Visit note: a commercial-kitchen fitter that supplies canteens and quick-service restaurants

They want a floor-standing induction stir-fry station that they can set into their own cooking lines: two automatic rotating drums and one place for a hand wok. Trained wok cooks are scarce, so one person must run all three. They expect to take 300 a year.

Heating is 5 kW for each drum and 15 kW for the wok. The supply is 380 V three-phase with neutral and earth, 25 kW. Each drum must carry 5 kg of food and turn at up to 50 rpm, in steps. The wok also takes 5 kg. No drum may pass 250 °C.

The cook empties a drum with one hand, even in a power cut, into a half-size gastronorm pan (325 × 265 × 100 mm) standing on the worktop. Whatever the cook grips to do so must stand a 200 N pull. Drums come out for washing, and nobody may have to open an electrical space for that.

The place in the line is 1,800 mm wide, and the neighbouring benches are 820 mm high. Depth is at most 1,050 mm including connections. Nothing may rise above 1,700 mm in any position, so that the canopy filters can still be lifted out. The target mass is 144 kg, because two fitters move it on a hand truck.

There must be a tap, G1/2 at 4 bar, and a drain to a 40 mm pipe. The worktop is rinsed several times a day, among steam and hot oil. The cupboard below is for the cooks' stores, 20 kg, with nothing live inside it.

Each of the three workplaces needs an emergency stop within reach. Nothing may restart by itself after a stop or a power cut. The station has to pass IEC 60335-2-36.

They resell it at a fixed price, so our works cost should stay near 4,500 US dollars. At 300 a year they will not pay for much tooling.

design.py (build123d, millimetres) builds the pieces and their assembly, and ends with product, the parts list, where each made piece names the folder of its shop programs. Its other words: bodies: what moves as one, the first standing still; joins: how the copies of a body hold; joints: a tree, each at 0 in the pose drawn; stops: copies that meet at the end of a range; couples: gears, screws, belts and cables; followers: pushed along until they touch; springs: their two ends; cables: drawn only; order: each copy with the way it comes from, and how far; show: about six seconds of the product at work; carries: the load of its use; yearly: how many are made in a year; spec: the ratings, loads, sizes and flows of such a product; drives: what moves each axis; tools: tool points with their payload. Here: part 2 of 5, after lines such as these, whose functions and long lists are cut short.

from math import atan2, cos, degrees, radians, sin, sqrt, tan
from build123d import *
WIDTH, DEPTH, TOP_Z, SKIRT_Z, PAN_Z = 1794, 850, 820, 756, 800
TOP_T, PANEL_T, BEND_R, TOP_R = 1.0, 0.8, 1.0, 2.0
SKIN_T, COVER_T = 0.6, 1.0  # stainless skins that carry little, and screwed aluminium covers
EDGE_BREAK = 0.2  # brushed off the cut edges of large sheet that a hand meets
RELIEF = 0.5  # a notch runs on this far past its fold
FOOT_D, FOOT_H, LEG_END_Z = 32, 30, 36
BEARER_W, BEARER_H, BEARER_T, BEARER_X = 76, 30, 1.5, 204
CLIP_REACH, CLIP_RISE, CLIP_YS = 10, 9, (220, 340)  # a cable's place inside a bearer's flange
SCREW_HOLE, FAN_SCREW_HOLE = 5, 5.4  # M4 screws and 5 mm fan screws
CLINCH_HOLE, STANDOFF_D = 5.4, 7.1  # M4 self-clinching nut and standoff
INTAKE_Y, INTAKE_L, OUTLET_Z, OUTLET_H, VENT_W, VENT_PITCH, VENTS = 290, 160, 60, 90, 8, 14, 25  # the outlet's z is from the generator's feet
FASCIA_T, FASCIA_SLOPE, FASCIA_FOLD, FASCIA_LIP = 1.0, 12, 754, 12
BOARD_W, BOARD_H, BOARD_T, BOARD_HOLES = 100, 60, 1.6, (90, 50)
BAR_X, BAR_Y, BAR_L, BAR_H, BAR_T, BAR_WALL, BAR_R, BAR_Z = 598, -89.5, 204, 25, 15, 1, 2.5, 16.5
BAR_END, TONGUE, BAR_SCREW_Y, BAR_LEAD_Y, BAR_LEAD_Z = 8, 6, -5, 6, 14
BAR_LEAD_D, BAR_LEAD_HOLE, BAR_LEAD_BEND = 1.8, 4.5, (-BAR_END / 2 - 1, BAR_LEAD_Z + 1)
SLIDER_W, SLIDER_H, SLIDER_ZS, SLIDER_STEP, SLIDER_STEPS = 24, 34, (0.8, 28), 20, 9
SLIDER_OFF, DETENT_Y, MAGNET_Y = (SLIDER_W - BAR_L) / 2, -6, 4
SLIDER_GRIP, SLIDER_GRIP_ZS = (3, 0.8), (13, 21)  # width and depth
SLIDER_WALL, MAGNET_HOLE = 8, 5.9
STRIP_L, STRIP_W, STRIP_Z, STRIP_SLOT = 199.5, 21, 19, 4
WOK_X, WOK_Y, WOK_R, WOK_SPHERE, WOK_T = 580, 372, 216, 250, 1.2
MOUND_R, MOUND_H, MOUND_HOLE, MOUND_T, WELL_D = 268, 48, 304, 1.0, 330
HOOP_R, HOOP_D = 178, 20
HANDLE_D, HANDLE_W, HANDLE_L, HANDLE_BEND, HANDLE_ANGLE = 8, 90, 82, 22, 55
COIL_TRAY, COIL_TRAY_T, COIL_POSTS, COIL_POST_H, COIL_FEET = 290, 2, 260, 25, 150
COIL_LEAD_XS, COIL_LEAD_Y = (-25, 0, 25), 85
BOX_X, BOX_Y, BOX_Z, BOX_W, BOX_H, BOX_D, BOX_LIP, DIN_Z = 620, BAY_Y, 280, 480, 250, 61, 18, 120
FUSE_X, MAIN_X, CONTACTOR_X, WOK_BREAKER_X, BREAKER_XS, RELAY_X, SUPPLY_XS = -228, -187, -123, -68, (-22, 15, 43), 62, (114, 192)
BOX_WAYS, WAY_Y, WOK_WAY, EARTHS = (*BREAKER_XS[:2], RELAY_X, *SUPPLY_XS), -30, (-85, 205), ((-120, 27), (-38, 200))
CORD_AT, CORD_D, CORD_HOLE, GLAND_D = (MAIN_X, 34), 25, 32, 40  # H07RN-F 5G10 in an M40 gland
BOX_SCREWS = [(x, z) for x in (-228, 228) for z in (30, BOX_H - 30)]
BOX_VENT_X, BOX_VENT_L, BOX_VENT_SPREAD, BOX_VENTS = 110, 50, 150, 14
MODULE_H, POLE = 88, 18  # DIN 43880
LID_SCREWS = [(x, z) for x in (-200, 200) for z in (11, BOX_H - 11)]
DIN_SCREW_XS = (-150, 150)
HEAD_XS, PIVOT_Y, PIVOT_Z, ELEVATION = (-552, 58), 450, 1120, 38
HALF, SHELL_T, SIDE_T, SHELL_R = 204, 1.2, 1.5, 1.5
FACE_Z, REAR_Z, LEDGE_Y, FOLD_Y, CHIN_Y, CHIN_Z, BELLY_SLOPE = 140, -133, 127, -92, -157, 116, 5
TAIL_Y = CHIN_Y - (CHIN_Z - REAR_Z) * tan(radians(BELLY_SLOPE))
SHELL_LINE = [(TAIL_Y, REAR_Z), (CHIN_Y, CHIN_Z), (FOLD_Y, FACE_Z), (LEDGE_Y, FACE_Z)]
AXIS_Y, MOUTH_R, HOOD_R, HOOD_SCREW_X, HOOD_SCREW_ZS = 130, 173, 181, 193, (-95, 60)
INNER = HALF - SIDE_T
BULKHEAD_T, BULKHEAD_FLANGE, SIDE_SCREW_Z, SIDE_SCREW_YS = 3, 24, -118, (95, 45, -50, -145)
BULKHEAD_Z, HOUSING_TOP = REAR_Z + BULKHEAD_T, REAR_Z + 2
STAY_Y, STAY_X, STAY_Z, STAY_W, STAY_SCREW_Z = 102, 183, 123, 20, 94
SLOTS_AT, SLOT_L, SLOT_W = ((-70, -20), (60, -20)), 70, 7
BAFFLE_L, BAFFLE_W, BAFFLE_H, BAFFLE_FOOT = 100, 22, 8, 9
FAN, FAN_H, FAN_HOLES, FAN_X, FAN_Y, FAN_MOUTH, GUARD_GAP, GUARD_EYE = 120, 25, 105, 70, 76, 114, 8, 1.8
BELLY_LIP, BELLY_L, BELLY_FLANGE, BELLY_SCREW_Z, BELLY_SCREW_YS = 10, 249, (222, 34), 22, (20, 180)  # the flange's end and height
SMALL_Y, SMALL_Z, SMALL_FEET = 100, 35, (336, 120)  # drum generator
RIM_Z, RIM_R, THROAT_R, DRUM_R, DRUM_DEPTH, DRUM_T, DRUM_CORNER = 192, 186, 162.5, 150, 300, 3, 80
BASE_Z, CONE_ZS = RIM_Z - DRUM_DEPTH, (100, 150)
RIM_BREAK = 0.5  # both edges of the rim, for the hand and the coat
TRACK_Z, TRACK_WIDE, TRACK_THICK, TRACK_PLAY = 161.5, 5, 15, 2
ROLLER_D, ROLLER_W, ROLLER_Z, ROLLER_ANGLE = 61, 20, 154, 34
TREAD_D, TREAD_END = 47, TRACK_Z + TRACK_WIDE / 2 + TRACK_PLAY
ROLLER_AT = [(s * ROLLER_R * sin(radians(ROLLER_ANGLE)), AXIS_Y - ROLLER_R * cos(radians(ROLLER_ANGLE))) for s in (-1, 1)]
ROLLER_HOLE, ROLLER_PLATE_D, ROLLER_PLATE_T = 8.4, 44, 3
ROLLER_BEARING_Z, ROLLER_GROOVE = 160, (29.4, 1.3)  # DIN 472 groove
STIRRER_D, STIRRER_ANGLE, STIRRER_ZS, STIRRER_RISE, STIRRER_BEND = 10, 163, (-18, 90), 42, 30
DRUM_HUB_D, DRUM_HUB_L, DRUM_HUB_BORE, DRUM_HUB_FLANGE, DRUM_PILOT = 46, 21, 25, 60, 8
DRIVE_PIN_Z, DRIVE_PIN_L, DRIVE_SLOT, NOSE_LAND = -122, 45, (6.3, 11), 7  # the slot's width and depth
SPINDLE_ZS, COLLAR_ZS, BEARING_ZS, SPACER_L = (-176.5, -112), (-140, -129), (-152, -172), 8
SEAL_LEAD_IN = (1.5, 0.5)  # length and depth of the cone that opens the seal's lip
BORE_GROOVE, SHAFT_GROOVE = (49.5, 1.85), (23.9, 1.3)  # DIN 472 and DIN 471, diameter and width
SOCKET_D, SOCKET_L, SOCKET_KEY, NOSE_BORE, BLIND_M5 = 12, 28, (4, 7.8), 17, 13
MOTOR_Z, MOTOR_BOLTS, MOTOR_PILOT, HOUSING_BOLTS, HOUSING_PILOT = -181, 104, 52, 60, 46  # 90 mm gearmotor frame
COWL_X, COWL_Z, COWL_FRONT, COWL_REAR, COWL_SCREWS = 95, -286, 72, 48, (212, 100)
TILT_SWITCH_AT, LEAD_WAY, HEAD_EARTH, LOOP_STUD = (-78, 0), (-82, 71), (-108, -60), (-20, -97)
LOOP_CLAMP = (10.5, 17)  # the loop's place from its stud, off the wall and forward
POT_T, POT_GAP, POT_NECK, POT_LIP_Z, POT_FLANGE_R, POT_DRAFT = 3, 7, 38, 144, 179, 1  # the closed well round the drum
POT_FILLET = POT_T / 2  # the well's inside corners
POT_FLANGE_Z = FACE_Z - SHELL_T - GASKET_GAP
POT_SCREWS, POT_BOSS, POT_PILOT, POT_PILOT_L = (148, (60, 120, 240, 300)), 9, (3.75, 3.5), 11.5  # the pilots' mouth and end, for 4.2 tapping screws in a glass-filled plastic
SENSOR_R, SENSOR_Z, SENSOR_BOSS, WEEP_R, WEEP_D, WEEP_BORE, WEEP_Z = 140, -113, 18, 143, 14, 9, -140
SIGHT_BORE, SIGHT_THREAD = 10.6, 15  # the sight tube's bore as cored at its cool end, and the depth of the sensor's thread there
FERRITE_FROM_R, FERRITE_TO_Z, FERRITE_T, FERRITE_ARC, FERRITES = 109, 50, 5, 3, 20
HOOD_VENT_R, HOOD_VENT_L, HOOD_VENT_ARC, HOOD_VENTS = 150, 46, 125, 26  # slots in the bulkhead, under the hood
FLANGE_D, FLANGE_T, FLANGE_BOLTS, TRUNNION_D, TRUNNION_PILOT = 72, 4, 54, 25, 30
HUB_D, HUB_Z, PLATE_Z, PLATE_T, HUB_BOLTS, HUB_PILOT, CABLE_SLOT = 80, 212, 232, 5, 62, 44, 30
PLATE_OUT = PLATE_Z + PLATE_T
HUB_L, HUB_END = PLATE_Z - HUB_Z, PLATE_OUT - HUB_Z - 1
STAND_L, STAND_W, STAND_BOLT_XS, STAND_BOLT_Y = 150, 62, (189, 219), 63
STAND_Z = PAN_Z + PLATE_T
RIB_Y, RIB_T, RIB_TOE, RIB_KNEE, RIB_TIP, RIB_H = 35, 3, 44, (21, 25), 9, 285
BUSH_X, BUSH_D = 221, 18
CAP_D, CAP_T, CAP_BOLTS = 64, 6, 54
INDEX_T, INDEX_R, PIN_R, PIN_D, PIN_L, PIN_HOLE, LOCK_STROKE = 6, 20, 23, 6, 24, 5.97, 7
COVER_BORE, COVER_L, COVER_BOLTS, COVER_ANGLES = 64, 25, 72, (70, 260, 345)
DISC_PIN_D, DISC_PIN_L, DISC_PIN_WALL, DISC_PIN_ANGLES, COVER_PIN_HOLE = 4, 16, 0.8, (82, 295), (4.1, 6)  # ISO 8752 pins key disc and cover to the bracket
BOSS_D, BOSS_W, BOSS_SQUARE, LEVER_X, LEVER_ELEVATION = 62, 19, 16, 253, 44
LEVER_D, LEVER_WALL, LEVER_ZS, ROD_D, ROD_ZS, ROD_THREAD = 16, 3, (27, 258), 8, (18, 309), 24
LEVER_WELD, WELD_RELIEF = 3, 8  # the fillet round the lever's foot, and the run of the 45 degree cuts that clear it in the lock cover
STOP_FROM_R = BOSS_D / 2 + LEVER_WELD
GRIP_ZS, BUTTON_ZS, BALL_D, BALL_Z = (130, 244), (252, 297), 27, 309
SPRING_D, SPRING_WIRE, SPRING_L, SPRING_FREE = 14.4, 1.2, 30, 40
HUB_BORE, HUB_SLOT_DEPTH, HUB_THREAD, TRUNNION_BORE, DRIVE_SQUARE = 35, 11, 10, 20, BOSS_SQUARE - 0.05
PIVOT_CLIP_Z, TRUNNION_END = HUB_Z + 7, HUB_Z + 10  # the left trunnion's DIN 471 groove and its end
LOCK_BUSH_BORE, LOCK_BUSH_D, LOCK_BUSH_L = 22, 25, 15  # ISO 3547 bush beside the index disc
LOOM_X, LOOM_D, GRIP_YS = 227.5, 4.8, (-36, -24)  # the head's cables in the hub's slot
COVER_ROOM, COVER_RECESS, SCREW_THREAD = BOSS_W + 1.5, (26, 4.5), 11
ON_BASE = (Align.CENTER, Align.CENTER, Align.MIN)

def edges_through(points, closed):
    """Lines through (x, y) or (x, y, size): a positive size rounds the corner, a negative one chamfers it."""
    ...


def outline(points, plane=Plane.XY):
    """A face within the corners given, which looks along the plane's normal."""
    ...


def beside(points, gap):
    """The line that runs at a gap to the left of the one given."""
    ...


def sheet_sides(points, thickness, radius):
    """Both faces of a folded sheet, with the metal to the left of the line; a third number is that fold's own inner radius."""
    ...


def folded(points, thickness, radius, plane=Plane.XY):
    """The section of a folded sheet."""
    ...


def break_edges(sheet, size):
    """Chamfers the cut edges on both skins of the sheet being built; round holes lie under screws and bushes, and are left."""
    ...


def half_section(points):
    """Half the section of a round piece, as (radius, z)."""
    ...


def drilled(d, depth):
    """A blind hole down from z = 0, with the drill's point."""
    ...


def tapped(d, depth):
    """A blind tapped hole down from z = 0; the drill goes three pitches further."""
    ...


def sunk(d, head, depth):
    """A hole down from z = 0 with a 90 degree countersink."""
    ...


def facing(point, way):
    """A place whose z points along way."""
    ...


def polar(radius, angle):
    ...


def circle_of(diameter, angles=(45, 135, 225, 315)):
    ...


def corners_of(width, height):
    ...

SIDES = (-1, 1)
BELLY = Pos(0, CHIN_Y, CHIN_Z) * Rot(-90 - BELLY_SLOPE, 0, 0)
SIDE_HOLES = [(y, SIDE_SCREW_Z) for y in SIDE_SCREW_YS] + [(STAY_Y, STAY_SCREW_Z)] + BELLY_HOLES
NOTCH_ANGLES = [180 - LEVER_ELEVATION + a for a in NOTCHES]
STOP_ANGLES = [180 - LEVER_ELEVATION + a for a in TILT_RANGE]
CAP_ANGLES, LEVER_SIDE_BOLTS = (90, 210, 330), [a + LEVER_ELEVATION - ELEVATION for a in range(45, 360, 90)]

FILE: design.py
def make_bar_end():
    """Foot and plug of the slider bar; the tongue points along +x and holds the sensor board."""
    with BuildPart() as end:
        extrude(outline([(-BAR_H / 2, 0), (BAR_H / 2, 0), (BAR_H / 2, BAR_Z + BAR_T / 2, BAR_R), (-BAR_H / 2, BAR_Z + BAR_T / 2, BAR_R)], Plane.YZ), -BAR_END)
        with BuildSketch(Plane.YZ):
            with Locations((0, BAR_Z)):
                RectangleRounded(BAR_H - 2 * BAR_WALL - 0.3, BAR_T - 2 * BAR_WALL - 0.3, 1.5)
        extrude(amount=TONGUE)
        with Locations((TONGUE, 0, STRIP_Z)):
            Box(2 * STRIP_SLOT, BAR_H, BOARD_T + 0.2, mode=Mode.SUBTRACT)
        with Locations(facing((-BAR_END / 2, BAR_SCREW_Y, 0), (0, 0, -1))):
            add(tapped(4, 9), mode=Mode.SUBTRACT)
        with Locations(facing((-BAR_END / 2, BAR_LEAD_Y, 0), (0, 0, -1))):
            add(drilled(BAR_LEAD_HOLE, BAR_LEAD_Z + 2), mode=Mode.SUBTRACT)
        with Locations(facing((TONGUE, BAR_LEAD_Y, BAR_LEAD_Z), (1, 0, 0))):
            add(drilled(BAR_LEAD_HOLE, TONGUE + BAR_END / 2), mode=Mode.SUBTRACT)
    return end.part


def make_slider():
    low, high = SLIDER_ZS
    with BuildPart() as slider:
        with BuildSketch(Plane.YZ):
            with Locations((0, (low + high) / 2)):
                RectangleRounded(SLIDER_H, high - low, 3)
            with Locations((0, BAR_Z)):
                RectangleRounded(BAR_H + 0.4, BAR_T + 0.4, BAR_R + 0.2, mode=Mode.SUBTRACT)
        extrude(amount=SLIDER_W / 2, both=True)
        with Locations((0, DETENT_Y, low)):  # M4
            Hole(2, BAR_Z - low)
        with Locations((0, MAGNET_Y, low)):
            Hole(MAGNET_HOLE / 2, BAR_Z - low)
        with Locations(*[(0, s * SLIDER_H / 2, z) for s in SIDES for z in SLIDER_GRIP_ZS]):  # finger grips
            Box(SLIDER_W, 2 * SLIDER_GRIP[1], SLIDER_GRIP[0], mode=Mode.SUBTRACT)
    return slider.part


def make_sensor_board():
    with BuildPart() as board:
        Box(STRIP_L, STRIP_W, BOARD_T, align=ON_BASE)
    return board.part


# ---- Wok zone

MOUND_LINE = [(MOUND_HOLE / 2, MOUND_H), (MOUND_R - 19, MOUND_H, 38), (MOUND_R - 10, MOUND_T, 4), (MOUND_R, MOUND_T)]


def make_mound():
    with BuildPart() as mound:
        revolve(folded(MOUND_LINE[::-1], MOUND_T, BEND_R, Plane.XZ), Axis.Z)
        chamfer(mound.edges().sort_by(SortBy.LENGTH)[-2:], EDGE_BREAK)  # taken off as the rim is trimmed
    return mound.part


def make_seat_hoop():
    with BuildPart() as hoop:
        with BuildSketch(Plane.XZ):
            with Locations((HOOP_R, 0)):
                Circle(HOOP_D / 2)
                Circle(HOOP_D / 2 - 1, mode=Mode.SUBTRACT)
        revolve(axis=Axis.Z)
    return hoop.part


def dish(outer, thickness, radius):
    """Half the section of a spherical dish below its centre."""
    angle = degrees(atan2(radius, sqrt(outer**2 - radius**2)))
    rims = [[polar(r, -90 + angle * f) for f in (0, 0.5, 1)] for r in (outer, outer - thickness)]
    return Plane.XZ * Face(Wire([*(Edge.make_three_point_arc(*rim) for rim in rims), Edge.make_line(rims[0][0], rims[1][0]), Edge.make_line(rims[0][2], rims[1][2])]))


def make_wok():
    with BuildPart() as wok:
        revolve(dish(WOK_SPHERE, WOK_T, WOK_R), Axis.Z)
        chamfer(wok.edges().sort_by(SortBy.LENGTH)[-2:], EDGE_BREAK)  # taken off as the rim is polished
    return wok.part


def make_wok_handle():
    """A loop of rod in the x-y plane, its legs along -x."""
    w = HANDLE_W / 2
    path = Wire(edges_through([(0, -w), (HANDLE_L, -w, HANDLE_BEND), (HANDLE_L, w, HANDLE_BEND), (0, w)], False))
    with BuildPart() as handle:
        with BuildSketch(Plane.YZ):
            with Locations((-w, 0)):
                Circle(HANDLE_D / 2)
        sweep(path=path)
    return handle.part


def make_coil_tray():
    with BuildPart() as tray:
        with BuildSketch():
            RectangleRounded(COIL_TRAY, COIL_TRAY, 10)
            Circle(FAN_MOUTH / 2, mode=Mode.SUBTRACT)
            with Locations(*corners_of(COIL_POSTS, COIL_POSTS), *corners_of(COIL_FEET, COIL_FEET)):
                Circle(2.4, mode=Mode.SUBTRACT)
            with GridLocations(FAN_HOLES, FAN_HOLES, 2, 2):
                Circle(FAN_SCREW_HOLE / 2, mode=Mode.SUBTRACT)
            with Locations(*[(x, COIL_LEAD_Y) for x in COIL_LEAD_XS]):
                Circle(BUSH_D / 2, mode=Mode.SUBTRACT)
        extrude(amount=-COIL_TRAY_T)
    return tray.part


# ---- Switch box: wired and tested on the bench, then screwed to the bay's front

def make_switch_box():
    line = [(-BOX_D, BOX_LIP), (-BOX_D, 0), (0, 0), (0, BOX_H), (-BOX_D, BOX_H), (-BOX_D, BOX_H - BOX_LIP)]
    with BuildPart() as box:
        extrude(folded(line, PANEL_T, BEND_R, Plane.YZ), BOX_W / 2, both=True)
        with Locations(*[(x, WAY_Y, BOX_H) for x in BOX_WAYS]):
            Hole(BUSH_D / 2, 2)
        with BuildSketch(Plane.XZ):
            with Locations(CORD_AT):
                Circle(GLAND_D / 2 + 0.25)
            with Locations(WOK_WAY):
                Circle(BUSH_D / 2)
            with Locations(*EARTHS):
                Circle(3.3)
            with Locations(*[(x, DIN_Z) for x in DIN_SCREW_XS], *BOX_SCREWS):
                Circle(SCREW_HOLE / 2)
            with Locations((BOX_VENT_X, DIN_Z)):  # under and over the supplies, open to the bay's fresh air
                with GridLocations(VENT_PITCH, BOX_VENT_SPREAD, BOX_VENTS, 2):
                    SlotOverall(BOX_VENT_L, VENT_W, rotation=90)
        extrude(amount=2, mode=Mode.SUBTRACT)
        with Locations(*[facing((x, -BOX_D, z), (0, 1, 0)) for x, z in LID_SCREWS]):
            Hole(SCREW_HOLE / 2, 2)
    return box.part


def make_switch_box_lid():
    w, front = BOX_W / 2 + BEND_R + PANEL_T, -BOX_D - PANEL_T
    with BuildPart() as lid:
        extrude(folded([(-w, -1), (-w, front), (w, front), (w, -1)], PANEL_T, BEND_R, Plane.XY.offset(1)), BOX_H - 1)
        with BuildSketch(Plane.XZ.offset(BOX_D)):
            with Locations(*LID_SCREWS):
                Circle(SCREW_HOLE / 2)
            left, right = MAIN_X - 2 * POLE - 0.5, RELAY_X + POLE / 2 + 0.5
            with Locations(((left + right) / 2, DIN_Z)):  # DIN 43880 window
                Rectangle(right - left, 46)
        extrude(amount=2, mode=Mode.SUBTRACT)
    return lid.part


# ---- Brackets and tilt axis

def make_bracket(cover_circle, cover_angles, edge):
    """The tapered upright; origin on the tilt axis, y up, z outward."""
    drop, r = PIVOT_Z - STAND_Z, HUB_D / 2
    with BuildPart() as bracket:
        with BuildSketch():
            Circle(r)
            add(outline([(-STAND_L / 2, -drop), (STAND_L / 2, -drop), polar(r, 6), polar(r, 174)]))
            Circle(HUB_PILOT / 2 + 0.1, mode=Mode.SUBTRACT)
            with Locations(*circle_of(cover_circle, cover_angles)):  # M4
                Circle(2, mode=Mode.SUBTRACT)
        extrude(amount=PLATE_T)
        break_edges(bracket, edge)
        with Locations(*[(x, y, PLATE_T) for x, y in circle_of(HUB_BOLTS)]):
            add(sunk(5.5, 11.4, PLATE_T), mode=Mode.SUBTRACT)
    return bracket.part


def make_bracket_left(edge=EDGE_BREAK):
    return make_bracket(CAP_BOLTS, CAP_ANGLES, edge)


def make_bracket_right(edge=EDGE_BREAK):
    with BuildPart() as bracket:
        add(make_bracket(COVER_BOLTS, COVER_ANGLES, edge))
        with Locations(*circle_of(COVER_BOLTS, DISC_PIN_ANGLES)):
            Hole(DISC_PIN_D / 2)
    return bracket.part


def make_bracket_foot_right():
    with BuildPart() as foot:
        with BuildSketch():
            with Locations((PLATE_OUT - STAND_W / 2, 0)):
                RectangleRounded(STAND_W, STAND_L, 1.5)
            with Locations(*[(x, j * STAND_BOLT_Y) for x in STAND_BOLT_XS for j in SIDES]):
                Circle(3.5, mode=Mode.SUBTRACT)
        extrude(amount=PLATE_T)
    return foot.part


def make_bracket_foot_left():
    with BuildPart() as foot:
        add(make_bracket_foot_right())
        with Locations((BUSH_X, 0)):  # cable way
            Hole(BUSH_D / 2 + 0.5)
    return foot.part


def make_bracket_rib():
    """x inward from the upright, y up from the foot."""
    with BuildPart() as rib:
        extrude(outline([(0, 0, -2), (RIB_TOE, 0), (RIB_TOE, 3), (*RIB_KNEE, 15), (RIB_TIP, RIB_H, 2), (0, RIB_H)]), RIB_T / 2, both=True)
    return rib.part


def make_cable_cover():
    """Closes the way between the left bracket's ribs; welded down to the foot, it keeps the pan's water out."""
    with BuildPart() as cover:
        Box(RIB_H - 7.75, 2 * RIB_Y - RIB_T, PANEL_T, align=(Align.MIN, Align.CENTER, Align.MIN))
    return cover.part


def make_hub(bore):
    """Seats a 6805 bearing; bore: the inside, from the pilot's end to the bearing's shoulder."""
    r, pilot, seat = HUB_D / 2, HUB_PILOT / 2, 36.98 / 2
    section = [(seat, 0, -0.5), (r, 0, -1), (r, HUB_L, -0.5), (pilot, HUB_L), (pilot, HUB_END, -0.5), *bore, (HUB_BORE / 2, 7), (seat, 7)]
    with BuildPart() as hub:
        revolve(half_section(section), Axis.Z)
        with Locations(*[(x, y, HUB_L) for x, y in circle_of(HUB_BOLTS)]):
            add(tapped(5, HUB_THREAD), mode=Mode.SUBTRACT)
    return hub.part


def make_pivot_hub():
    """The slot leads the cables down."""
    with BuildPart() as hub:
        add(make_hub([(HUB_BORE / 2, HUB_END, -0.5)]))
        with Locations((0, -HUB_D / 2, HUB_L - HUB_SLOT_DEPTH)):
            Box(CABLE_SLOT, HUB_D, HUB_L, align=ON_BASE, mode=Mode.SUBTRACT)
    return hub.part


def make_lock_hub():
    """Also seats an ISO 3547 bush, which takes the lock pin's thrust off the bearing."""
    relief = HUB_END - LOCK_BUSH_L
    return make_hub([(LOCK_BUSH_D / 2, HUB_END, -0.5), (LOCK_BUSH_D / 2, relief), (HUB_BORE / 2, relief)])


def trunnion_flange():
    """From the pilot to the journal; z = 0 lies on the head's side."""
    pilot, seat = TRUNNION_PILOT / 2 - 0.1, HUB_Z - HALF
    return [(pilot, -5, -0.5), (pilot, 0), (FLANGE_D / 2, 0, -0.5), (FLANGE_D / 2, FLANGE_T, -0.5), (14, FLANGE_T), (14, seat), (TRUNNION_D / 2, seat)]


def make_trunnion_left():
    """Hollow, for the cables; a circlip keeps it in its bearing, and so ties both brackets together."""
    r, groove, clip, end = TRUNNION_D / 2, SHAFT_GROOVE[0] / 2, PIVOT_CLIP_Z - HALF, TRUNNION_END - HALF
    journal = [(r, clip), (groove, clip), (groove, clip + SHAFT_GROOVE[1]), (r, clip + SHAFT_GROOVE[1]), (r, end, -0.5)]
    with BuildPart() as trunnion:
        revolve(half_section([(TRUNNION_BORE / 2, -5, -0.5), *trunnion_flange(), *journal, (TRUNNION_BORE / 2, end, -0.5)]), Axis.Z)
        with Locations(*circle_of(FLANGE_BOLTS)):
            Hole(2.75)
    return trunnion.part


def make_trunnion_right():
    """Runs on through the bracket, and ends in a square for the lever."""
    journal, shoulder, end = (LOCK_BUSH_BORE - 0.05) / 2, LEVER_X - BOSS_W / 2 - HALF, LEVER_X + BOSS_W / 2 - 0.3 - HALF
    with BuildPart() as trunnion:
        revolve(half_section([(0, -5), *trunnion_flange(), (TRUNNION_D / 2, HUB_Z - HALF + 8, -0.5), (journal, HUB_Z - HALF + 8), (journal, end, -3.5), (0, end)]), Axis.Z)
        with Locations(*circle_of(FLANGE_BOLTS, LEVER_SIDE_BOLTS)):
            Hole(2.75)
        with BuildSketch(Plane.XY.offset(shoulder)):
            Circle(TRUNNION_D / 2)
            Rectangle(DRIVE_SQUARE, DRIVE_SQUARE, mode=Mode.SUBTRACT)
        extrude(amount=BOSS_W, mode=Mode.SUBTRACT)
        with Locations((0, 0, end)):
            add(tapped(5, SCREW_THREAD), mode=Mode.SUBTRACT)
    return trunnion.part


def make_trunnion_doubler():
    with BuildPart() as doubler:
        with BuildSketch():
            Circle(FLANGE_D / 2)
            Circle(TRUNNION_PILOT / 2 + 0.2, mode=Mode.SUBTRACT)
            with Locations(*circle_of(FLANGE_BOLTS)):  # M5
                Circle(2.5, mode=Mode.SUBTRACT)
        extrude(amount=PLATE_T)
    return doubler.part


def make_pivot_cap():
    with BuildPart() as cap:
        revolve(half_section([(0, 0), (CAP_D / 2, 0, -0.5), (CAP_D / 2, CAP_T - 2, -0.5), (20, CAP_T - 2), (18, CAP_T), (0, CAP_T)]), Axis.Z)
        with Locations(*circle_of(CAP_BOLTS, CAP_ANGLES)):
            Hole(2.25)
    return cap.part


def make_index_disc():
    """A notch for the lock pin at each working angle."""
    with BuildPart() as disc:
        with BuildSketch():
            Circle(HUB_D / 2)
            Circle(INDEX_R, mode=Mode.SUBTRACT)
            with Locations(*[Rot(0, 0, angle) * Pos(PIN_R - 4, 0) for angle in NOTCH_ANGLES]):
                SlotCenterToCenter(9, PIN_D + 0.3, mode=Mode.SUBTRACT)
            with Locations(*circle_of(COVER_BOLTS, COVER_ANGLES)):
                Circle(2.25, mode=Mode.SUBTRACT)
            with Locations(*circle_of(COVER_BOLTS, DISC_PIN_ANGLES)):
                Circle(DISC_PIN_D / 2, mode=Mode.SUBTRACT)
        extrude(amount=INDEX_T)
    return disc.part


def lever_sweep():
    """The room that the lever and its weld pass through, from stop to stop."""
    first, last = STOP_ANGLES
    flank = [(STOP_FROM_R - WELD_RELIEF, LEVER_D / 2 + WELD_RELIEF), (STOP_FROM_R, LEVER_D / 2), (60, LEVER_D / 2)]
    edge = lambda angle, side: [tuple((Rot(0, 0, angle) * Pos(along, side * across)).position)[:2] for along, across in flank]
    return [*edge(first, -1), polar(70, first + 30), polar(70, last - 30), *edge(last, 1)[::-1], (0, 0)]


def make_lock_cover():
    r, bore, room, recess, floor = HUB_D / 2, COVER_BORE / 2, COVER_ROOM, COVER_RECESS[0] / 2, COVER_ROOM + COVER_RECESS[1]
    section = [(bore, 0, -0.5), (r, 0, -0.5), (r, COVER_L, -1), (22, COVER_L), (19, COVER_L + 3), (0, COVER_L + 3), (0, floor), (recess, floor), (recess, room), (bore, room)]
    with BuildPart() as cover:
        revolve(half_section(section), Axis.Z)
        extrude(outline(lever_sweep()), room, mode=Mode.SUBTRACT)
        with Locations(*circle_of(COVER_BOLTS, COVER_ANGLES)):
            Hole(2.25)
        with Locations(*[facing((x, y, 0), (0, 0, -1)) for x, y in circle_of(COVER_BOLTS, DISC_PIN_ANGLES)]):
            add(drilled(*COVER_PIN_HOLE), mode=Mode.SUBTRACT)
    return cover.part


def make_lever_boss():
    """The lever stands along +y; the slot carries the lock pin on both sides of the rod."""
    r, w, bore = BOSS_D / 2, BOSS_W / 2, BOSS_SQUARE / 2
    with BuildPart() as boss:
        revolve(half_section([(bore, -w, -0.5), (r, -w, -0.5), (r, w, -0.5), (bore, w, -0.5)]), Axis.Z)
        with Locations(facing((0, LEVER_ZS[0], 0), (0, 1, 0))):
            Cylinder(LEVER_D / 2 + 0.05, r, align=ON_BASE, mode=Mode.SUBTRACT)
            Hole(ROD_D / 2 + 0.1, LEVER_ZS[0])
        with BuildSketch():
            Rectangle(BOSS_SQUARE, BOSS_SQUARE)
            with Locations((0, PIN_R - LOCK_STROKE / 2)):
                SlotCenterToCenter(LOCK_STROKE, PIN_D + 0.1, rotation=90)
        extrude(amount=w, both=True, mode=Mode.SUBTRACT)
    return boss.part


def make_lever_tube():
    with BuildPart() as tube:
        with BuildSketch():
            Circle(LEVER_D / 2)
            Circle(LEVER_D / 2 - LEVER_WALL, mode=Mode.SUBTRACT)
        extrude(amount=LEVER_ZS[1] - LEVER_ZS[0])
    return tube.part


def make_lock_rod():
    """Cold-drawn, with at least 600 MPa yield, for a pull on the ball"""
    with BuildPart() as rod:
        Cylinder(ROD_D / 2, ROD_ZS[1] - ROD_ZS[0], align=ON_BASE)
        chamfer(rod.edges().filter_by(GeomType.CIRCLE), 0.5)
        with Locations(facing((0, 0, PIN_R - ROD_ZS[0]), (1, 0, 0))):
            Hole(PIN_HOLE / 2)
    return rod.part


def make_lock_button():
    """Slides over the lever's end and hides the spring."""
    length, floor, bore = BUTTON_ZS[1] - BUTTON_ZS[0], LEVER_ZS[1] + SPRING_L - BUTTON_ZS[0], LEVER_D / 2 + 0.2
    with BuildPart() as button:
        revolve(half_section([(bore, 0, -0.4), (10, 0, -0.4), (10, length, -1.5), (4, length), (4, floor), (bore, floor)]), Axis.Z)
    return button.part


def make_lock_spring():
    with BuildPart() as spring:
        Cylinder(SPRING_D / 2, SPRING_L, align=ON_BASE)
        Hole(SPRING_D / 2 - SPRING_WIRE)
    return spring.part


# ---- Head

def make_head_shell(edge=EDGE_BREAK):
    """Face and chin in one sheet, with a lip that the belly tray butts on."""
    lip = tuple((BELLY * Pos(0, BELLY_LIP)).position)[1:]
    with BuildPart() as shell:
        extrude(folded([*SHELL_LINE[:0:-1], lip], SHELL_T, SHELL_R, Plane.YZ), HALF, both=True)
        with Locations((0, AXIS_Y, FACE_Z)):
            Hole(MOUTH_R, 2)
        with Locations(*[(x, y, FACE_Z) for x, y in ROLLER_AT]):
            Hole(ROLLER_HOLE / 2, 2)
        break_edges(shell, edge)
    return shell.part


def make_belly_tray(edge=EDGE_BREAK):
    """Carries fans and generator, and drops out after four side screws; y back from the chin, z into the head."""
    start, (end, height) = BELLY_LIP + 0.5, BELLY_FLANGE
    with BuildPart() as tray:
        extrude(folded([(-INNER, height), (-INNER, 0), (INNER, 0), (INNER, height)], SHELL_T, SHELL_R, Plane.XZ.offset(-end)), end - start)
        with Locations((0, end, 0)):
            Box(2 * (INNER - SHELL_T - SHELL_R - RELIEF), BELLY_L - end, SHELL_T, align=(Align.CENTER, Align.MIN, Align.MIN))
        with BuildSketch():
            with Locations(*[(s * FAN_X, FAN_Y) for s in SIDES]):
                Circle(FAN_MOUTH / 2)
                with GridLocations(FAN_HOLES, FAN_HOLES, 2, 2):
                    Circle(FAN_SCREW_HOLE / 2)
            with Locations((0, SMALL_Y)):
                with GridLocations(*SMALL_FEET, 2, 2):
                    Circle(STANDOFF_D / 2)
        extrude(amount=SHELL_T, mode=Mode.SUBTRACT)
        with Locations(*[facing((0, y, BELLY_SCREW_Z), (1, 0, 0)) for y in BELLY_SCREW_YS]):
            Hole(CLINCH_HOLE / 2, HALF)
        break_edges(tray, edge)
    return tray.part


def make_head_side_right(edge=EDGE_BREAK):
    top, fold, chin, tail = beside(SHELL_LINE[::-1], SHELL_T)
    with BuildPart() as side:
        extrude(folded([(HALF, TAIL_Y), (HALF, LEDGE_Y), (HOOD_R, LEDGE_Y)], SIDE_T, SHELL_R, Plane.XY.offset(REAR_Z)), FACE_Z - REAR_Z)
        extrude(outline([top, (*fold, SHELL_R), (*chin, SHELL_R), (tail[0], REAR_Z), (LEDGE_Y, REAR_Z)], Plane.YZ), HALF, mode=Mode.INTERSECT)
        with BuildSketch(Plane.YZ.offset(HALF)):
            Circle(TRUNNION_PILOT / 2 + 0.1)
            with Locations(*circle_of(FLANGE_BOLTS)):
                Circle(2.75)
            with Locations(*SIDE_HOLES):
                Circle(2.4)
            with Locations(*SLOTS_AT):  # air outlets
                SlotOverall(SLOT_L, SLOT_W, rotation=90)
        extrude(amount=-SIDE_T, mode=Mode.SUBTRACT)
        with Locations(*[facing((HOOD_SCREW_X, LEDGE_Y, z), (0, 1, 0)) for z in HOOD_SCREW_ZS]):
            Hole(CLINCH_HOLE / 2, 2)
        break_edges(side, edge)
    return side.part


def make_head_side_left(edge=EDGE_BREAK):
    with BuildPart() as side:
        add(make_head_side_right(edge))
        mirror(about=Plane.YZ, mode=Mode.REPLACE)
    return side.part

def make_slot_baffle():
    """A hat behind each side slot, open at its ends: air goes round, splashes and skewers don't; x inward from the wall"""
    w, foot, roof = BAFFLE_W / 2, BAFFLE_W / 2 + BAFFLE_FOOT, BAFFLE_H - SKIN_T
    with BuildPart() as baffle:
        extrude(folded([(0, foot), (0, w - SKIN_T), (roof, w - SKIN_T), (roof, SKIN_T - w), (0, SKIN_T - w), (0, -foot)], SKIN_T, BEND_R), BAFFLE_L / 2, both=True)
    return baffle.part


def make_bulkhead():
    """The head's rear wall, which carries spindle, motor and well; origin on the drum's axis."""
    fold, low, high = 2 * BULKHEAD_T, TAIL_Y + 2 - AXIS_Y, LEDGE_Y - SIDE_T - 0.5 - AXIS_Y
    line = [(-INNER, BULKHEAD_FLANGE), (-INNER, 0), (INNER, 0), (INNER, BULKHEAD_FLANGE)]
    with BuildPart() as bulkhead:
        extrude(folded(line, BULKHEAD_T, BULKHEAD_T, Plane.XZ.offset(10 - high)), high - low - 20)
        with BuildSketch():
            Circle(HOOD_R - SKIN_T - 0.2)
            with Locations((0, (low + high) / 2)):
                Rectangle(2 * (INNER - fold), high - low)
        extrude(amount=BULKHEAD_T)
        with BuildSketch():
            Circle(HOUSING_PILOT / 2 + 0.1)
            with Locations(*circle_of(HOUSING_BOLTS)):
                Circle(2.75)
            with Locations(*circle_of(*POT_SCREWS)):
                Circle(SCREW_HOLE / 2)
            with Locations(*corners_of(*COWL_SCREWS)):
                Circle(CLINCH_HOLE / 2)
            with Locations(TILT_SWITCH_AT):
                Circle(6.2)
            with Locations((LEAD_WAY[0], LEAD_WAY[1] - AXIS_Y)):
                Circle(BUSH_D / 2)
            with Locations((0, -WEEP_R)):
                Circle(WEEP_D / 2 + 0.7)
            with Locations((0, -245)):  # air outlet
                with GridLocations(18, 0, 17, 1):
                    SlotOverall(80, 7, rotation=90)
            with PolarLocations(HOOD_VENT_R, HOOD_VENTS, 90 - HOOD_VENT_ARC / 2, HOOD_VENT_ARC, endpoint=True):  # outlets that lead the fans' air over the coil
                SlotOverall(HOOD_VENT_L, SLOT_W)
        extrude(amount=BULKHEAD_T, mode=Mode.SUBTRACT)
        with Locations(*[facing((0, y - AXIS_Y, SIDE_SCREW_Z - REAR_Z), (1, 0, 0)) for y in SIDE_SCREW_YS]):
            Hole(CLINCH_HOLE / 2, HALF)
    return bulkhead.part


def make_hood(edge=EDGE_BREAK):
    """Origin on the drum's axis."""
    seat, length = LEDGE_Y - AXIS_Y, FACE_Z - REAR_Z
    with BuildPart() as hood:
        with BuildSketch():
            Circle(HOOD_R)
            Circle(HOOD_R - SKIN_T, mode=Mode.SUBTRACT)
            split(bisect_by=Plane.XZ, keep=Keep.BOTTOM)
        extrude(amount=length)
        for s in SIDES:
            extrude(folded([(s * (HOOD_R - SKIN_T), 0), (s * (HOOD_R - SKIN_T), seat), (s * (HALF - 2), seat)][::s], SKIN_T, BEND_R), length)
        with Locations(*[facing((s * HOOD_SCREW_X, seat, z - REAR_Z), (0, 1, 0)) for s in SIDES for z in HOOD_SCREW_ZS]):
            Hole(SCREW_HOLE / 2, 2)
        break_edges(hood, edge)
    return hood.part


def make_hood_lip():
    with BuildPart() as lip:
        with BuildSketch():
            Circle(HOOD_R - SKIN_T)
            Circle(MOUTH_R, mode=Mode.SUBTRACT)
            split(bisect_by=Plane.XZ.offset(AXIS_Y - LEDGE_Y - 0.2), keep=Keep.BOTTOM)
        extrude(amount=-SHELL_T)
    return lip.part


COWL_DEPTH = REAR_Z - COWL_Z
COWL_SLOPE = degrees(atan2(COWL_FRONT - COWL_REAR, COWL_DEPTH - 4))


def make_motor_cover(edge=EDGE_BREAK):
    """Tapers toward the rear, to clear the backsplash as the head tips; z = 0 on the bulkhead."""
    x, back = COWL_X - SKIN_T, SKIN_T - COWL_DEPTH
    line = [(x + 22, 0), (x, 0), (x, back), (-x, back), (-x, 0), (-x - 22, 0)]
    shape = [(COWL_FRONT, 0), (COWL_FRONT, -2, 2), (COWL_REAR, 2 - COWL_DEPTH, 2), (COWL_REAR, -COWL_DEPTH)]
    with BuildPart() as cover:
        extrude(folded(line, SKIN_T, BEND_R, Plane.XZ), COWL_FRONT, both=True)
        extrude(outline(shape + [(-y, *z) for y, *z in shape[::-1]], Plane.YZ), HALF, both=True, mode=Mode.INTERSECT)
        with Locations(*corners_of(*COWL_SCREWS)):
            Hole(SCREW_HOLE / 2, 2)
        with BuildSketch(Plane.YZ):  # vents
            with Locations((0, -100)):
                with GridLocations(0, 14, 1, 5):
                    SlotOverall(70, 5)
        extrude(amount=HALF, both=True, mode=Mode.SUBTRACT)
        break_edges(cover, edge)
    return cover.part


def make_motor_cover_lid():
    with BuildPart() as lid:
        with BuildSketch():
            RectangleRounded(2 * COWL_X, COWL_DEPTH - 1, 2)
        extrude(amount=SKIN_T)
    return lid.part


# ---- Well: the closed pot between the drum and the electrics, which carries the coil; z as in the head

def drafted(radius, rise):
    return radius + rise * tan(radians(POT_DRAFT))


POT_R, POT_BASE, POT_CORNER = DRUM_R + DRUM_T + POT_GAP, BASE_Z - POT_GAP, DRUM_CORNER + DRUM_T + POT_GAP
POT_MOUTH = MOUTH_R - POT_T - 0.5
POT_LINE = [(POT_NECK, BULKHEAD_Z), (drafted(POT_NECK, POT_BASE - BULKHEAD_Z), POT_BASE, POT_FILLET + POT_T), (drafted(POT_R, -POT_CORNER), POT_BASE, POT_CORNER),
            (drafted(POT_R, CONE_ZS[0] - POT_BASE - POT_CORNER), CONE_ZS[0], 30), (POT_MOUTH, POT_FLANGE_Z - 8, 10), (drafted(POT_MOUTH, POT_LIP_Z - POT_FLANGE_Z + 8), POT_LIP_Z)]
BOSS_TOP = POT_BASE + POT_CORNER / 1.5
EARS, FERRITE_ANGLES = [(s * STAY_X, STAY_Y - AXIS_Y) for s in SIDES], [(i + 0.5) * 360 / FERRITES for i in range(FERRITES)]


def pot_room(gap=0):
    """Half the section of the room within the well's inner face, or within a skin at a gap outside it."""
    line = beside(POT_LINE, -gap)
    corners = [(*point, size[2] + gap * (1 if i in (2, 4) else -1)) if len(size) > 2 else point for i, (point, size) in enumerate(zip(line, POT_LINE))]
    return half_section([(0, BULKHEAD_Z), (line[0][0], BULKHEAD_Z), *[corner if corner[2] > 0.5 else corner[:2] for corner in corners[1:-1]], (line[-1][0], POT_LIP_Z), (0, POT_LIP_Z)])


def weep_way():
    length = BOSS_TOP + 10 - WEEP_Z
    return Pos(0, -WEEP_R, WEEP_Z) * Solid.make_cone(WEEP_BORE / 2, drafted(WEEP_BORE / 2, length), length)


def make_drum_well():
    """The lip stands out through the face; what gets in beside the drum leaves by the weep pipe at the lowest point.
    A sight tube holds the temperature sensor back from the drum's heat, in the fans' air."""
    lip, seat, sight = MOUTH_R - 0.3, POT_FLANGE_Z - POT_T, BOSS_TOP - SENSOR_Z
    bosses = [*[(at, STAY_Z, seat + POT_T / 2, POT_BOSS) for at in EARS], *[(at, BULKHEAD_Z, POT_BASE, POT_BOSS) for at in circle_of(*POT_SCREWS)],
              ((0, SENSOR_R), SENSOR_Z, BOSS_TOP, SENSOR_BOSS), ((0, -WEEP_R), WEEP_Z, BOSS_TOP, WEEP_D)]
    with BuildPart() as well:
        revolve(pot_room(POT_T), Axis.Z)
        split(bisect_by=Plane.XY.offset(POT_FLANGE_Z), keep=Keep.BOTTOM)
        revolve(half_section([(0, seat), (POT_FLANGE_R, seat), (POT_FLANGE_R, POT_FLANGE_Z), (lip, POT_FLANGE_Z, POT_FILLET), (lip - 0.3, POT_LIP_Z), (0, POT_LIP_Z)]), Axis.Z)
        fillet(well.edges().filter_by_position(Axis.Z, seat - 0.1, seat + 0.1).sort_by(SortBy.LENGTH)[0], POT_FILLET)  # under the flange
        with BuildSketch(Plane.XY.offset(seat)):
            with Locations((0, STAY_Y - AXIS_Y)):
                SlotCenterToCenter(2 * STAY_X, POT_BOSS + 5)
        extrude(amount=POT_T)
        fillet(well.edges(Select.NEW).filter_by(Axis.Z), POT_FILLET)  # beside the ears
        for at, low, high, d in bosses:
            with Locations((*at, low)):
                Cone(d / 2, drafted(d / 2, high - low), high - low, align=ON_BASE)
            fillet(well.edges(Select.NEW), POT_FILLET)
        revolve(pot_room(), Axis.Z, mode=Mode.SUBTRACT)
        add(weep_way(), mode=Mode.SUBTRACT)
        with Locations((0, SENSOR_R, SENSOR_Z)):  # M12 x 1
            Cylinder(6, SIGHT_THREAD, align=ON_BASE, mode=Mode.SUBTRACT)
            Cone(SIGHT_BORE / 2, drafted(SIGHT_BORE / 2, sight), sight, align=ON_BASE, mode=Mode.SUBTRACT)
        with Locations(*[(*at, BULKHEAD_Z) for at in circle_of(*POT_SCREWS)]):
            Cone(POT_PILOT[0] / 2, POT_PILOT[1] / 2, POT_PILOT_L, align=ON_BASE, mode=Mode.SUBTRACT)
        with Locations(*[(*at, STAY_Z) for at in EARS]):
            Cone(POT_PILOT[0] / 2, POT_PILOT[1] / 2, POT_FLANGE_Z - STAY_Z, align=ON_BASE, mode=Mode.SUBTRACT)
    return well.part


def make_well_stay():
    """Ties the well's ear to the side wall; x inward from the wall, z = 0 under the ear."""
    reach, screw = INNER - STAY_X, STAY_SCREW_Z - STAY_Z
    with BuildPart() as stay:
        extrude(folded([(reach + 6, 0), (0, 0), (0, screw - 9)], SIDE_T, SHELL_R, Plane.XZ), STAY_W / 2, both=True)
        with Locations((reach, 0)):
            Hole(SCREW_HOLE / 2, 2)
        with Locations(facing((0, 0, screw), (1, 0, 0))):
            Hole(CLINCH_HOLE / 2, 2)
    return stay.part


# ---- Spindle and drum: z as in the head

def make_spindle_housing():
    """Seats the 30 x 40 x 7 seal and two 6005 bearings, and centres the gearmotor."""
    clip, flange, pilot = BEARING_ZS[1], MOTOR_Z + 10, HOUSING_PILOT / 2
    groove, flank = BORE_GROOVE[0] / 2, clip - BORE_GROOVE[1]
    bore = [(MOTOR_PILOT / 2, MOTOR_Z, -0.5), (MOTOR_PILOT / 2, MOTOR_Z + 3), (23.5, MOTOR_Z + 3, -0.5), (23.5, flank), (groove, flank), (groove, clip), (23.5, clip),
            (23.5, COLLAR_ZS[0]), (20, COLLAR_ZS[0]), (20, HOUSING_TOP, -0.5)]
    skin = [(pilot, HOUSING_TOP, -0.5), (pilot, REAR_Z), (36, REAR_Z, -0.5), (36, flange, 2), (60, flange, -0.5), (60, MOTOR_Z, -0.5)]
    with BuildPart() as housing:
        revolve(half_section(bore + skin), Axis.Z)
        with Locations(*[(x, y, REAR_Z) for x, y in circle_of(HOUSING_BOLTS)]):
            add(tapped(5, BLIND_M5), mode=Mode.SUBTRACT)
        with Locations(*circle_of(MOTOR_BOLTS)):  # M6
            Hole(3, WIDTH)
    return housing.part


def make_spindle():
    """Hollow at the rear for the gearmotor's 12 mm shaft and 4 mm key."""
    (rear, nose), (collar, seat), clip = SPINDLE_ZS, COLLAR_ZS, BEARING_ZS[1]
    groove, flank, socket, floor = SHAFT_GROOVE[0] / 2, clip - SHAFT_GROOVE[1], SOCKET_D / 2, rear + SOCKET_L
    journal, land = 25.01 / 2, DRUM_HUB_BORE / 2 - 0.06  # k5; the short land lets the drum rock by a degree, so that it always lies on its rollers
    skin = [(journal, rear, -0.5), (journal, flank), (groove, flank), (groove, clip), (journal, clip), (journal, collar), (15, collar, -0.5),
            (15, seat - SEAL_LEAD_IN[0]), (15 - SEAL_LEAD_IN[1], seat), (land, seat), (land, seat + NOSE_LAND), (land - 1, nose, -0.5)]
    with BuildPart() as spindle:
        revolve(half_section([(socket, rear, -0.5), *skin, (NOSE_BORE / 2, nose, -0.5), (NOSE_BORE / 2, floor), (socket, floor)]), Axis.Z)
        with Locations((SOCKET_KEY[1] / 2, 0, rear)):
            Box(SOCKET_KEY[1], SOCKET_KEY[0], SOCKET_L, align=ON_BASE, mode=Mode.SUBTRACT)
        with Locations(facing((0, 0, DRIVE_PIN_Z), (0, 1, 0))):
            Hole(PIN_HOLE / 2)
    return spindle.part


def make_bearing_spacer():
    with BuildPart() as spacer:
        revolve(half_section([(20.5, 0, -0.3), (23.4, 0, -0.3), (23.4, SPACER_L, -0.3), (20.5, SPACER_L, -0.3)]), Axis.Z)
    return spacer.part


DRUM_LINE = [(DRUM_PILOT / 2, BASE_Z + DRUM_T), (DRUM_R, BASE_Z + DRUM_T, DRUM_CORNER), (DRUM_R, CONE_ZS[0], 30), (THROAT_R, CONE_ZS[1], 30), (THROAT_R, RIM_Z - 4, 6), (RIM_R, RIM_Z)]


def make_drum():
    """One wall of magnetic stainless steel, which the coil heats directly."""
    (top, *inside), (under, *outside) = sheet_sides(DRUM_LINE[::-1], DRUM_T, DRUM_T)
    with BuildPart() as drum:
        revolve(half_section([(*top, -RIM_BREAK), *inside, *outside[::-1], (*under, -RIM_BREAK)]), Axis.Z)
    return drum.part


def make_drum_hub():
    """z = 0 lies on the drum's base, where the pilot is welded flush; the open slot takes the spindle's pin."""
    r, bore, pilot, flange = DRUM_HUB_D / 2, DRUM_HUB_BORE / 2, DRUM_PILOT / 2 - 0.1, DRUM_HUB_FLANGE / 2
    section = [(0, DRUM_T), (pilot, DRUM_T, -0.3), (pilot, 0), (flange, 0), (flange, -DRUM_T, -0.5), (r, -DRUM_T, 1), (r, -DRUM_HUB_L, -0.5), (bore, -DRUM_HUB_L, -0.5), (bore, -DRUM_T), (0, -DRUM_T)]
    with BuildPart() as hub:
        revolve(half_section(section), Axis.Z)
        with Locations((0, 0, -DRUM_HUB_L)):
            Box(DRIVE_SLOT[0], DRUM_HUB_D, DRIVE_SLOT[1], align=ON_BASE, mode=Mode.SUBTRACT)
    return hub.part


def make_roller_track():
    with BuildPart() as track:
        Cylinder(THROAT_R + DRUM_T + TRACK_THICK, TRACK_WIDE)
        Hole(THROAT_R + DRUM_T)
    return track.part


def make_stirrer():
    """A bridge of rod on the drum's wall; x inward from the wall."""
    low, high = STIRRER_ZS
    path = Plane.XZ * Wire(edges_through([(0, low), (STIRRER_RISE, low, STIRRER_BEND), (STIRRER_RISE, high, STIRRER_BEND), (0, high)], False))
    with BuildPart() as stirrer:
        with BuildSketch(Plane.YZ):
            with Locations((0, low)):
                Circle(STIRRER_D / 2)
        sweep(path=path)
    return stirrer.part


def make_roller():
    """The flange stands before the track and keeps the tipped drum in; the 6001 bearing goes in from the front, and a circlip keeps it there."""
    seat, groove, tread = ROLLER_BEARING_Z - ROLLER_Z, ROLLER_GROOVE[0] / 2, TREAD_END - ROLLER_Z
    bore = [(14, ROLLER_W, -0.5), (14, seat + 8 + ROLLER_GROOVE[1]), (groove, seat + 8 + ROLLER_GROOVE[1]), (groove, seat + 8), (14, seat + 8), (14, seat), (12, seat), (12, 0, -0.5)]
    with BuildPart() as roller:
        revolve(half_section([(TREAD_D / 2, 0, -1), (TREAD_D / 2, tread), (ROLLER_D / 2, tread, -1), (ROLLER_D / 2, ROLLER_W, -1), *bore]), Axis.Z)
    return roller.part


def make_roller_axle():
    seat = ROLLER_BEARING_Z - FACE_Z
    with BuildPart() as axle:
        revolve(half_section([(4.1, 0), (11, 0, -0.5), (11, 10, -0.5), (8, 10), (8, seat), (6, seat), (6, seat + 7.8, -0.4), (4.1, seat + 7.8)]), Axis.Z)
    return axle.part


def make_roller_plate():
    """Spreads a roller's load behind the head's face, and carries its weld nut."""
    with BuildPart() as plate:
        Cylinder(ROLLER_PLATE_D / 2, ROLLER_PLATE_T, align=ON_BASE)
        Hole(ROLLER_HOLE / 2)
    return plate.part


# ---- Standard parts

def socket(d, top, depth):
    """The hexagon socket of a screw whose head ends at top."""
    return Solid.extrude(outline([polar(d / sqrt(3), 60 * i) for i in range(6)], Plane.XY.offset(top)), (0, 0, -depth))


def shank(d, length):
    return [(0, -length), (d / 2, -length, -min(0.12 * d, 0.6))]


def make_button_screw(d, length):
    """ISO 7380"""
    head, height, key = {4: (7.6, 2.2, 2.5), 5: (9.5, 2.75, 3), 6: (10.5, 3.3, 4), 8: (14, 4.4, 5)}[d]
    with BuildPart() as screw:
        revolve(half_section([*shank(d, length), (d / 2, 0), (head / 2, 0), (head / 2, 0.15 * height), (0.38 * head, 0.7 * height), (0.22 * head, height), (0, height)]), Axis.Z)
        add(socket(key, height, 0.6 * height), mode=Mode.SUBTRACT)
    return screw.part


def make_cap_screw(d, length):
    """ISO 4762"""
    head, key = {5: (8.5, 4), 6: (10, 5)}[d]
    with BuildPart() as screw:
        revolve(half_section([*shank(d, length), (d / 2, 0), (head / 2, 0), (head / 2, d, -0.5), (0, d)]), Axis.Z)
        add(socket(key, d, 0.55 * d), mode=Mode.SUBTRACT)
    return screw.part


def make_sunk_screw(d, length):
    """ISO 10642"""
    with BuildPart() as screw:
        revolve(half_section([*shank(d, length), (d / 2, -0.62 * d), (1.12 * d, 0), (0, 0)]), Axis.Z)
        add(socket(d - 2, 0, 0.44 * d), mode=Mode.SUBTRACT)
    return screw.part


def make_pan_screw(d, length, head, height, point):
    """ISO 7045, tapping screws and fan screws."""
    with BuildPart() as screw:
        revolve(half_section([(0, -length), (d / 2 - point[0], -length), (d / 2, point[1] - length), (d / 2, 0), (head / 2, 0), (head / 2, height, 0.4 * height), (0, height)]), Axis.Z)
        with Locations((0, 0, height)):
            for turn in (0, 90):
                Box(head / 2, 0.8, height, rotation=(0, 0, turn), mode=Mode.SUBTRACT)
    return screw.part


def make_set_screw(d, length):
    """ISO 4026"""
    with BuildPart() as screw:
        revolve(half_section([*shank(d, length), (d / 2, 0), (0, 0)]), Axis.Z)
        add(socket(d / 2, 0, d), mode=Mode.SUBTRACT)
    return screw.part


def make_nut(d, flats, height, collar=0, dome=False):
    """Plain, with a nylon collar, or domed."""
    with BuildPart() as nut:
        with BuildSketch():
            RegularPolygon(flats / 2, 6, major_radius=False)
        extrude(amount=height)
        if collar:
            r = 0.475 * flats
            revolve(half_section([(0, height), (r, height), (r, height + collar, r - 0.1 if dome else 1), (0, height + collar)]), Axis.Z)
        Hole(d / 2, 1.2 * d if dome else 3 * height)
    return nut.part


def make_ring(bore, outside, width):
    """Washers, bearing rings and plain round nuts."""
    with BuildPart() as ring:
        Cylinder(outside / 2, width, align=ON_BASE)
        Hole(bore / 2)
    return ring.part


def make_circlip(bore, outside, width):
    with BuildPart() as clip:
        add(make_ring(bore, outside, width))
        with Locations((0, outside / 2)):
            Box(5, outside / 2, 3 * width, mode=Mode.SUBTRACT)
    return clip.part


def make_clinch_nut():
    with BuildPart() as nut:
        revolve(half_section([(2, -0.9), (2.7, -0.9), (2.7, 0), (3.95, 0), (3.95, 2), (2, 2)]), Axis.Z)
    return nut.part


def make_clinch_stud():
    with BuildPart() as stud:
        revolve(half_section([(0, 0), (3, 0), (3, 14, -0.6), (0, 14)]), Axis.Z)
    return stud.part


def make_weld_nut():
    """An M4 boss on a tab, which takes two spot welds."""
    with BuildPart() as nut:
        with BuildSketch():
            RectangleRounded(22, 10, 3)
        extrude(amount=1.2)
        Cylinder(3.2, 4, align=ON_BASE)
        Hole(2)
    return nut.part


def make_pin(d, length, edge):
    """Dowels and magnets."""
    with BuildPart() as pin:
        revolve(half_section([(0, 0), (d / 2, 0, -edge), (d / 2, length, -edge), (0, length)]), Axis.Z)
    return pin.part


def make_spring_pin():
    """ISO 8752, drawn as it sits in its hole."""
    r, bore = DISC_PIN_D / 2, DISC_PIN_D / 2 - DISC_PIN_WALL
    with BuildPart() as pin:
        revolve(half_section([(bore, 0), (r, 0, -0.5), (r, DISC_PIN_L, -0.5), (bore, DISC_PIN_L)]), Axis.Z)
        with Locations((r, 0)):
            Box(DISC_PIN_D, 0.3, DISC_PIN_L, align=ON_BASE, mode=Mode.SUBTRACT)
    return pin.part


def make_weld_stud():
    """M6, on a flange that is welded down."""
    with BuildPart() as stud:
        revolve(half_section([(0, 0), (7, 0), (7, 2), (3, 2), (3, 12, -0.6), (0, 12)]), Axis.Z)
    return stud.part


def make_earth_tag():
    with BuildPart() as tag:
        with BuildSketch():
            SlotOverall(34, 12)
            Circle(3.2, mode=Mode.SUBTRACT)
        extrude(amount=1.6)
    return tag.part


def make_lead_potting():
    """Fills the holes in bar end and fascia, and keeps the sensor board's lead off their edges."""
    (x, z), r, back = BAR_LEAD_BEND, BAR_LEAD_HOLE / 2 - 0.02, -FASCIA_T - 2
    with BuildPart() as potting:
        with Locations((-BAR_END / 2, 0, back)):
            Cylinder(r, BAR_LEAD_Z + 2 - back, align=ON_BASE)
        with Locations(facing((TONGUE, 0, BAR_LEAD_Z), (-1, 0, 0))):
            Cylinder(r - 0.02, TONGUE + BAR_END / 2, align=ON_BASE)
        with BuildSketch(Plane.XY.offset(back)):
            with Locations((x, 0)):
                Circle(BAR_LEAD_D / 2 + 0.05)
        sweep(path=Plane.XZ * Wire(edges_through([(x, back), (x, z, 3.5 * BAR_LEAD_D), (TONGUE, z)], False)), mode=Mode.SUBTRACT)
    return potting.part


def make_cable_clip():
    """Grips the lower edge of a bearer's flange; its tie lies toward +x."""
    with BuildPart() as clip:
        with BuildSketch(Plane.XZ):
            with Locations((0, 5)):
                Rectangle(6.5, 14)
            with Locations((CLIP_REACH, CLIP_RISE)):
                Circle(8.4)
                Circle(6.8, mode=Mode.SUBTRACT)
            with Locations((0, 7)):
                Rectangle(BEARER_T - 0.06, 14, mode=Mode.SUBTRACT)
        extrude(amount=5, both=True)
    return clip.part


def make_loop_clamp():
    """A rubber-lined P-clip on an M6 stud; its eye lies along y, toward -x."""
    rise, reach = LOOP_CLAMP[0] - 2, LOOP_CLAMP[1]
    with BuildPart() as clamp:
        with BuildSketch(Plane.XZ):
            with Locations((-reach, rise)):
                Circle(rise)
            with Locations((-reach, 0)):
                Rectangle(reach + 7, 1.6, align=Align.MIN)
            with Locations((-reach, rise)):
                Circle(6.8, mode=Mode.SUBTRACT)
        extrude(amount=6.5, both=True)
        Hole(3.2, 3)
    return clamp.part


def make_hub_grommet():
    """Grips the five cables side by side in the hub's slot, and keeps them off its edges; y along the slot, z = 0 on the bracket."""
    with BuildPart() as grommet:
        with BuildSketch(Plane.XZ.offset(-GRIP_YS[0])):
            with Locations((0, -HUB_SLOT_DEPTH / 2)):
                Rectangle(CABLE_SLOT + 0.6, HUB_SLOT_DEPTH)
            with Locations((0, LOOM_X - PLATE_Z)):
                SlotOverall(5 * LOOM_D + 0.2, LOOM_D + 0.1, mode=Mode.SUBTRACT)
        extrude(amount=GRIP_YS[0] - GRIP_YS[1])
    return grommet.part


def make_shaft_seal():
    with BuildPart() as seal:
        revolve(half_section([(20, 0), (20, 7, -0.5), (18.5, 7), (18.5, 1.5), (16.5, 1.5), (16.5, 6), (15, 5), (15, 4), (15.6, 0)]), Axis.Z)
    return seal.part


def make_bush(hole, bore):
    """Flange above z = 0; the rubber is 0.6 over its hole."""
    r, flange = hole / 2 + 0.3, hole / 2 + 2
    with BuildPart() as bush:
        revolve(half_section([(bore / 2, -8), (r, -8, -0.5), (r, 0), (flange, 0), (flange, 1.5), (bore / 2, 1.5)]), Axis.Z)
    return bush.part


def make_trunnion_bush():
    """Lines the trunnion, which turns round the cables; flange below z = 0."""
    r, length = TRUNNION_BORE / 2 + 0.03, TRUNNION_END - HALF + 5
    with BuildPart() as bush:
        revolve(half_section([(9, -1, -0.5), (13, -1), (13, 0), (r, 0), (r, length, -0.3), (9, length, -0.6)]), Axis.Z)
    return bush.part


def make_gland():
    """M40 x 1.5"""
    r = GLAND_D / 2
    with BuildPart() as gland:
        with BuildSketch():
            RegularPolygon(r + 3, 6, major_radius=False)
        extrude(amount=6)
        revolve(half_section([(0, -12), (r, -12), (r, 10), (r + 2.5, 10), (r + 2.5, 32, 5), (0, 32)]), Axis.Z)
        Hole(CORD_D / 2 + 0.1)
    return gland.part


def make_foot():
    with BuildPart() as foot:
        revolve(half_section([(0, 0), (FOOT_D / 2, 0, 5), (FOOT_D / 2, FOOT_H + 3, -1), (8, FOOT_H + 3), (8, FOOT_H + 45, -1), (0, FOOT_H + 45)]), Axis.Z)
    return foot.part
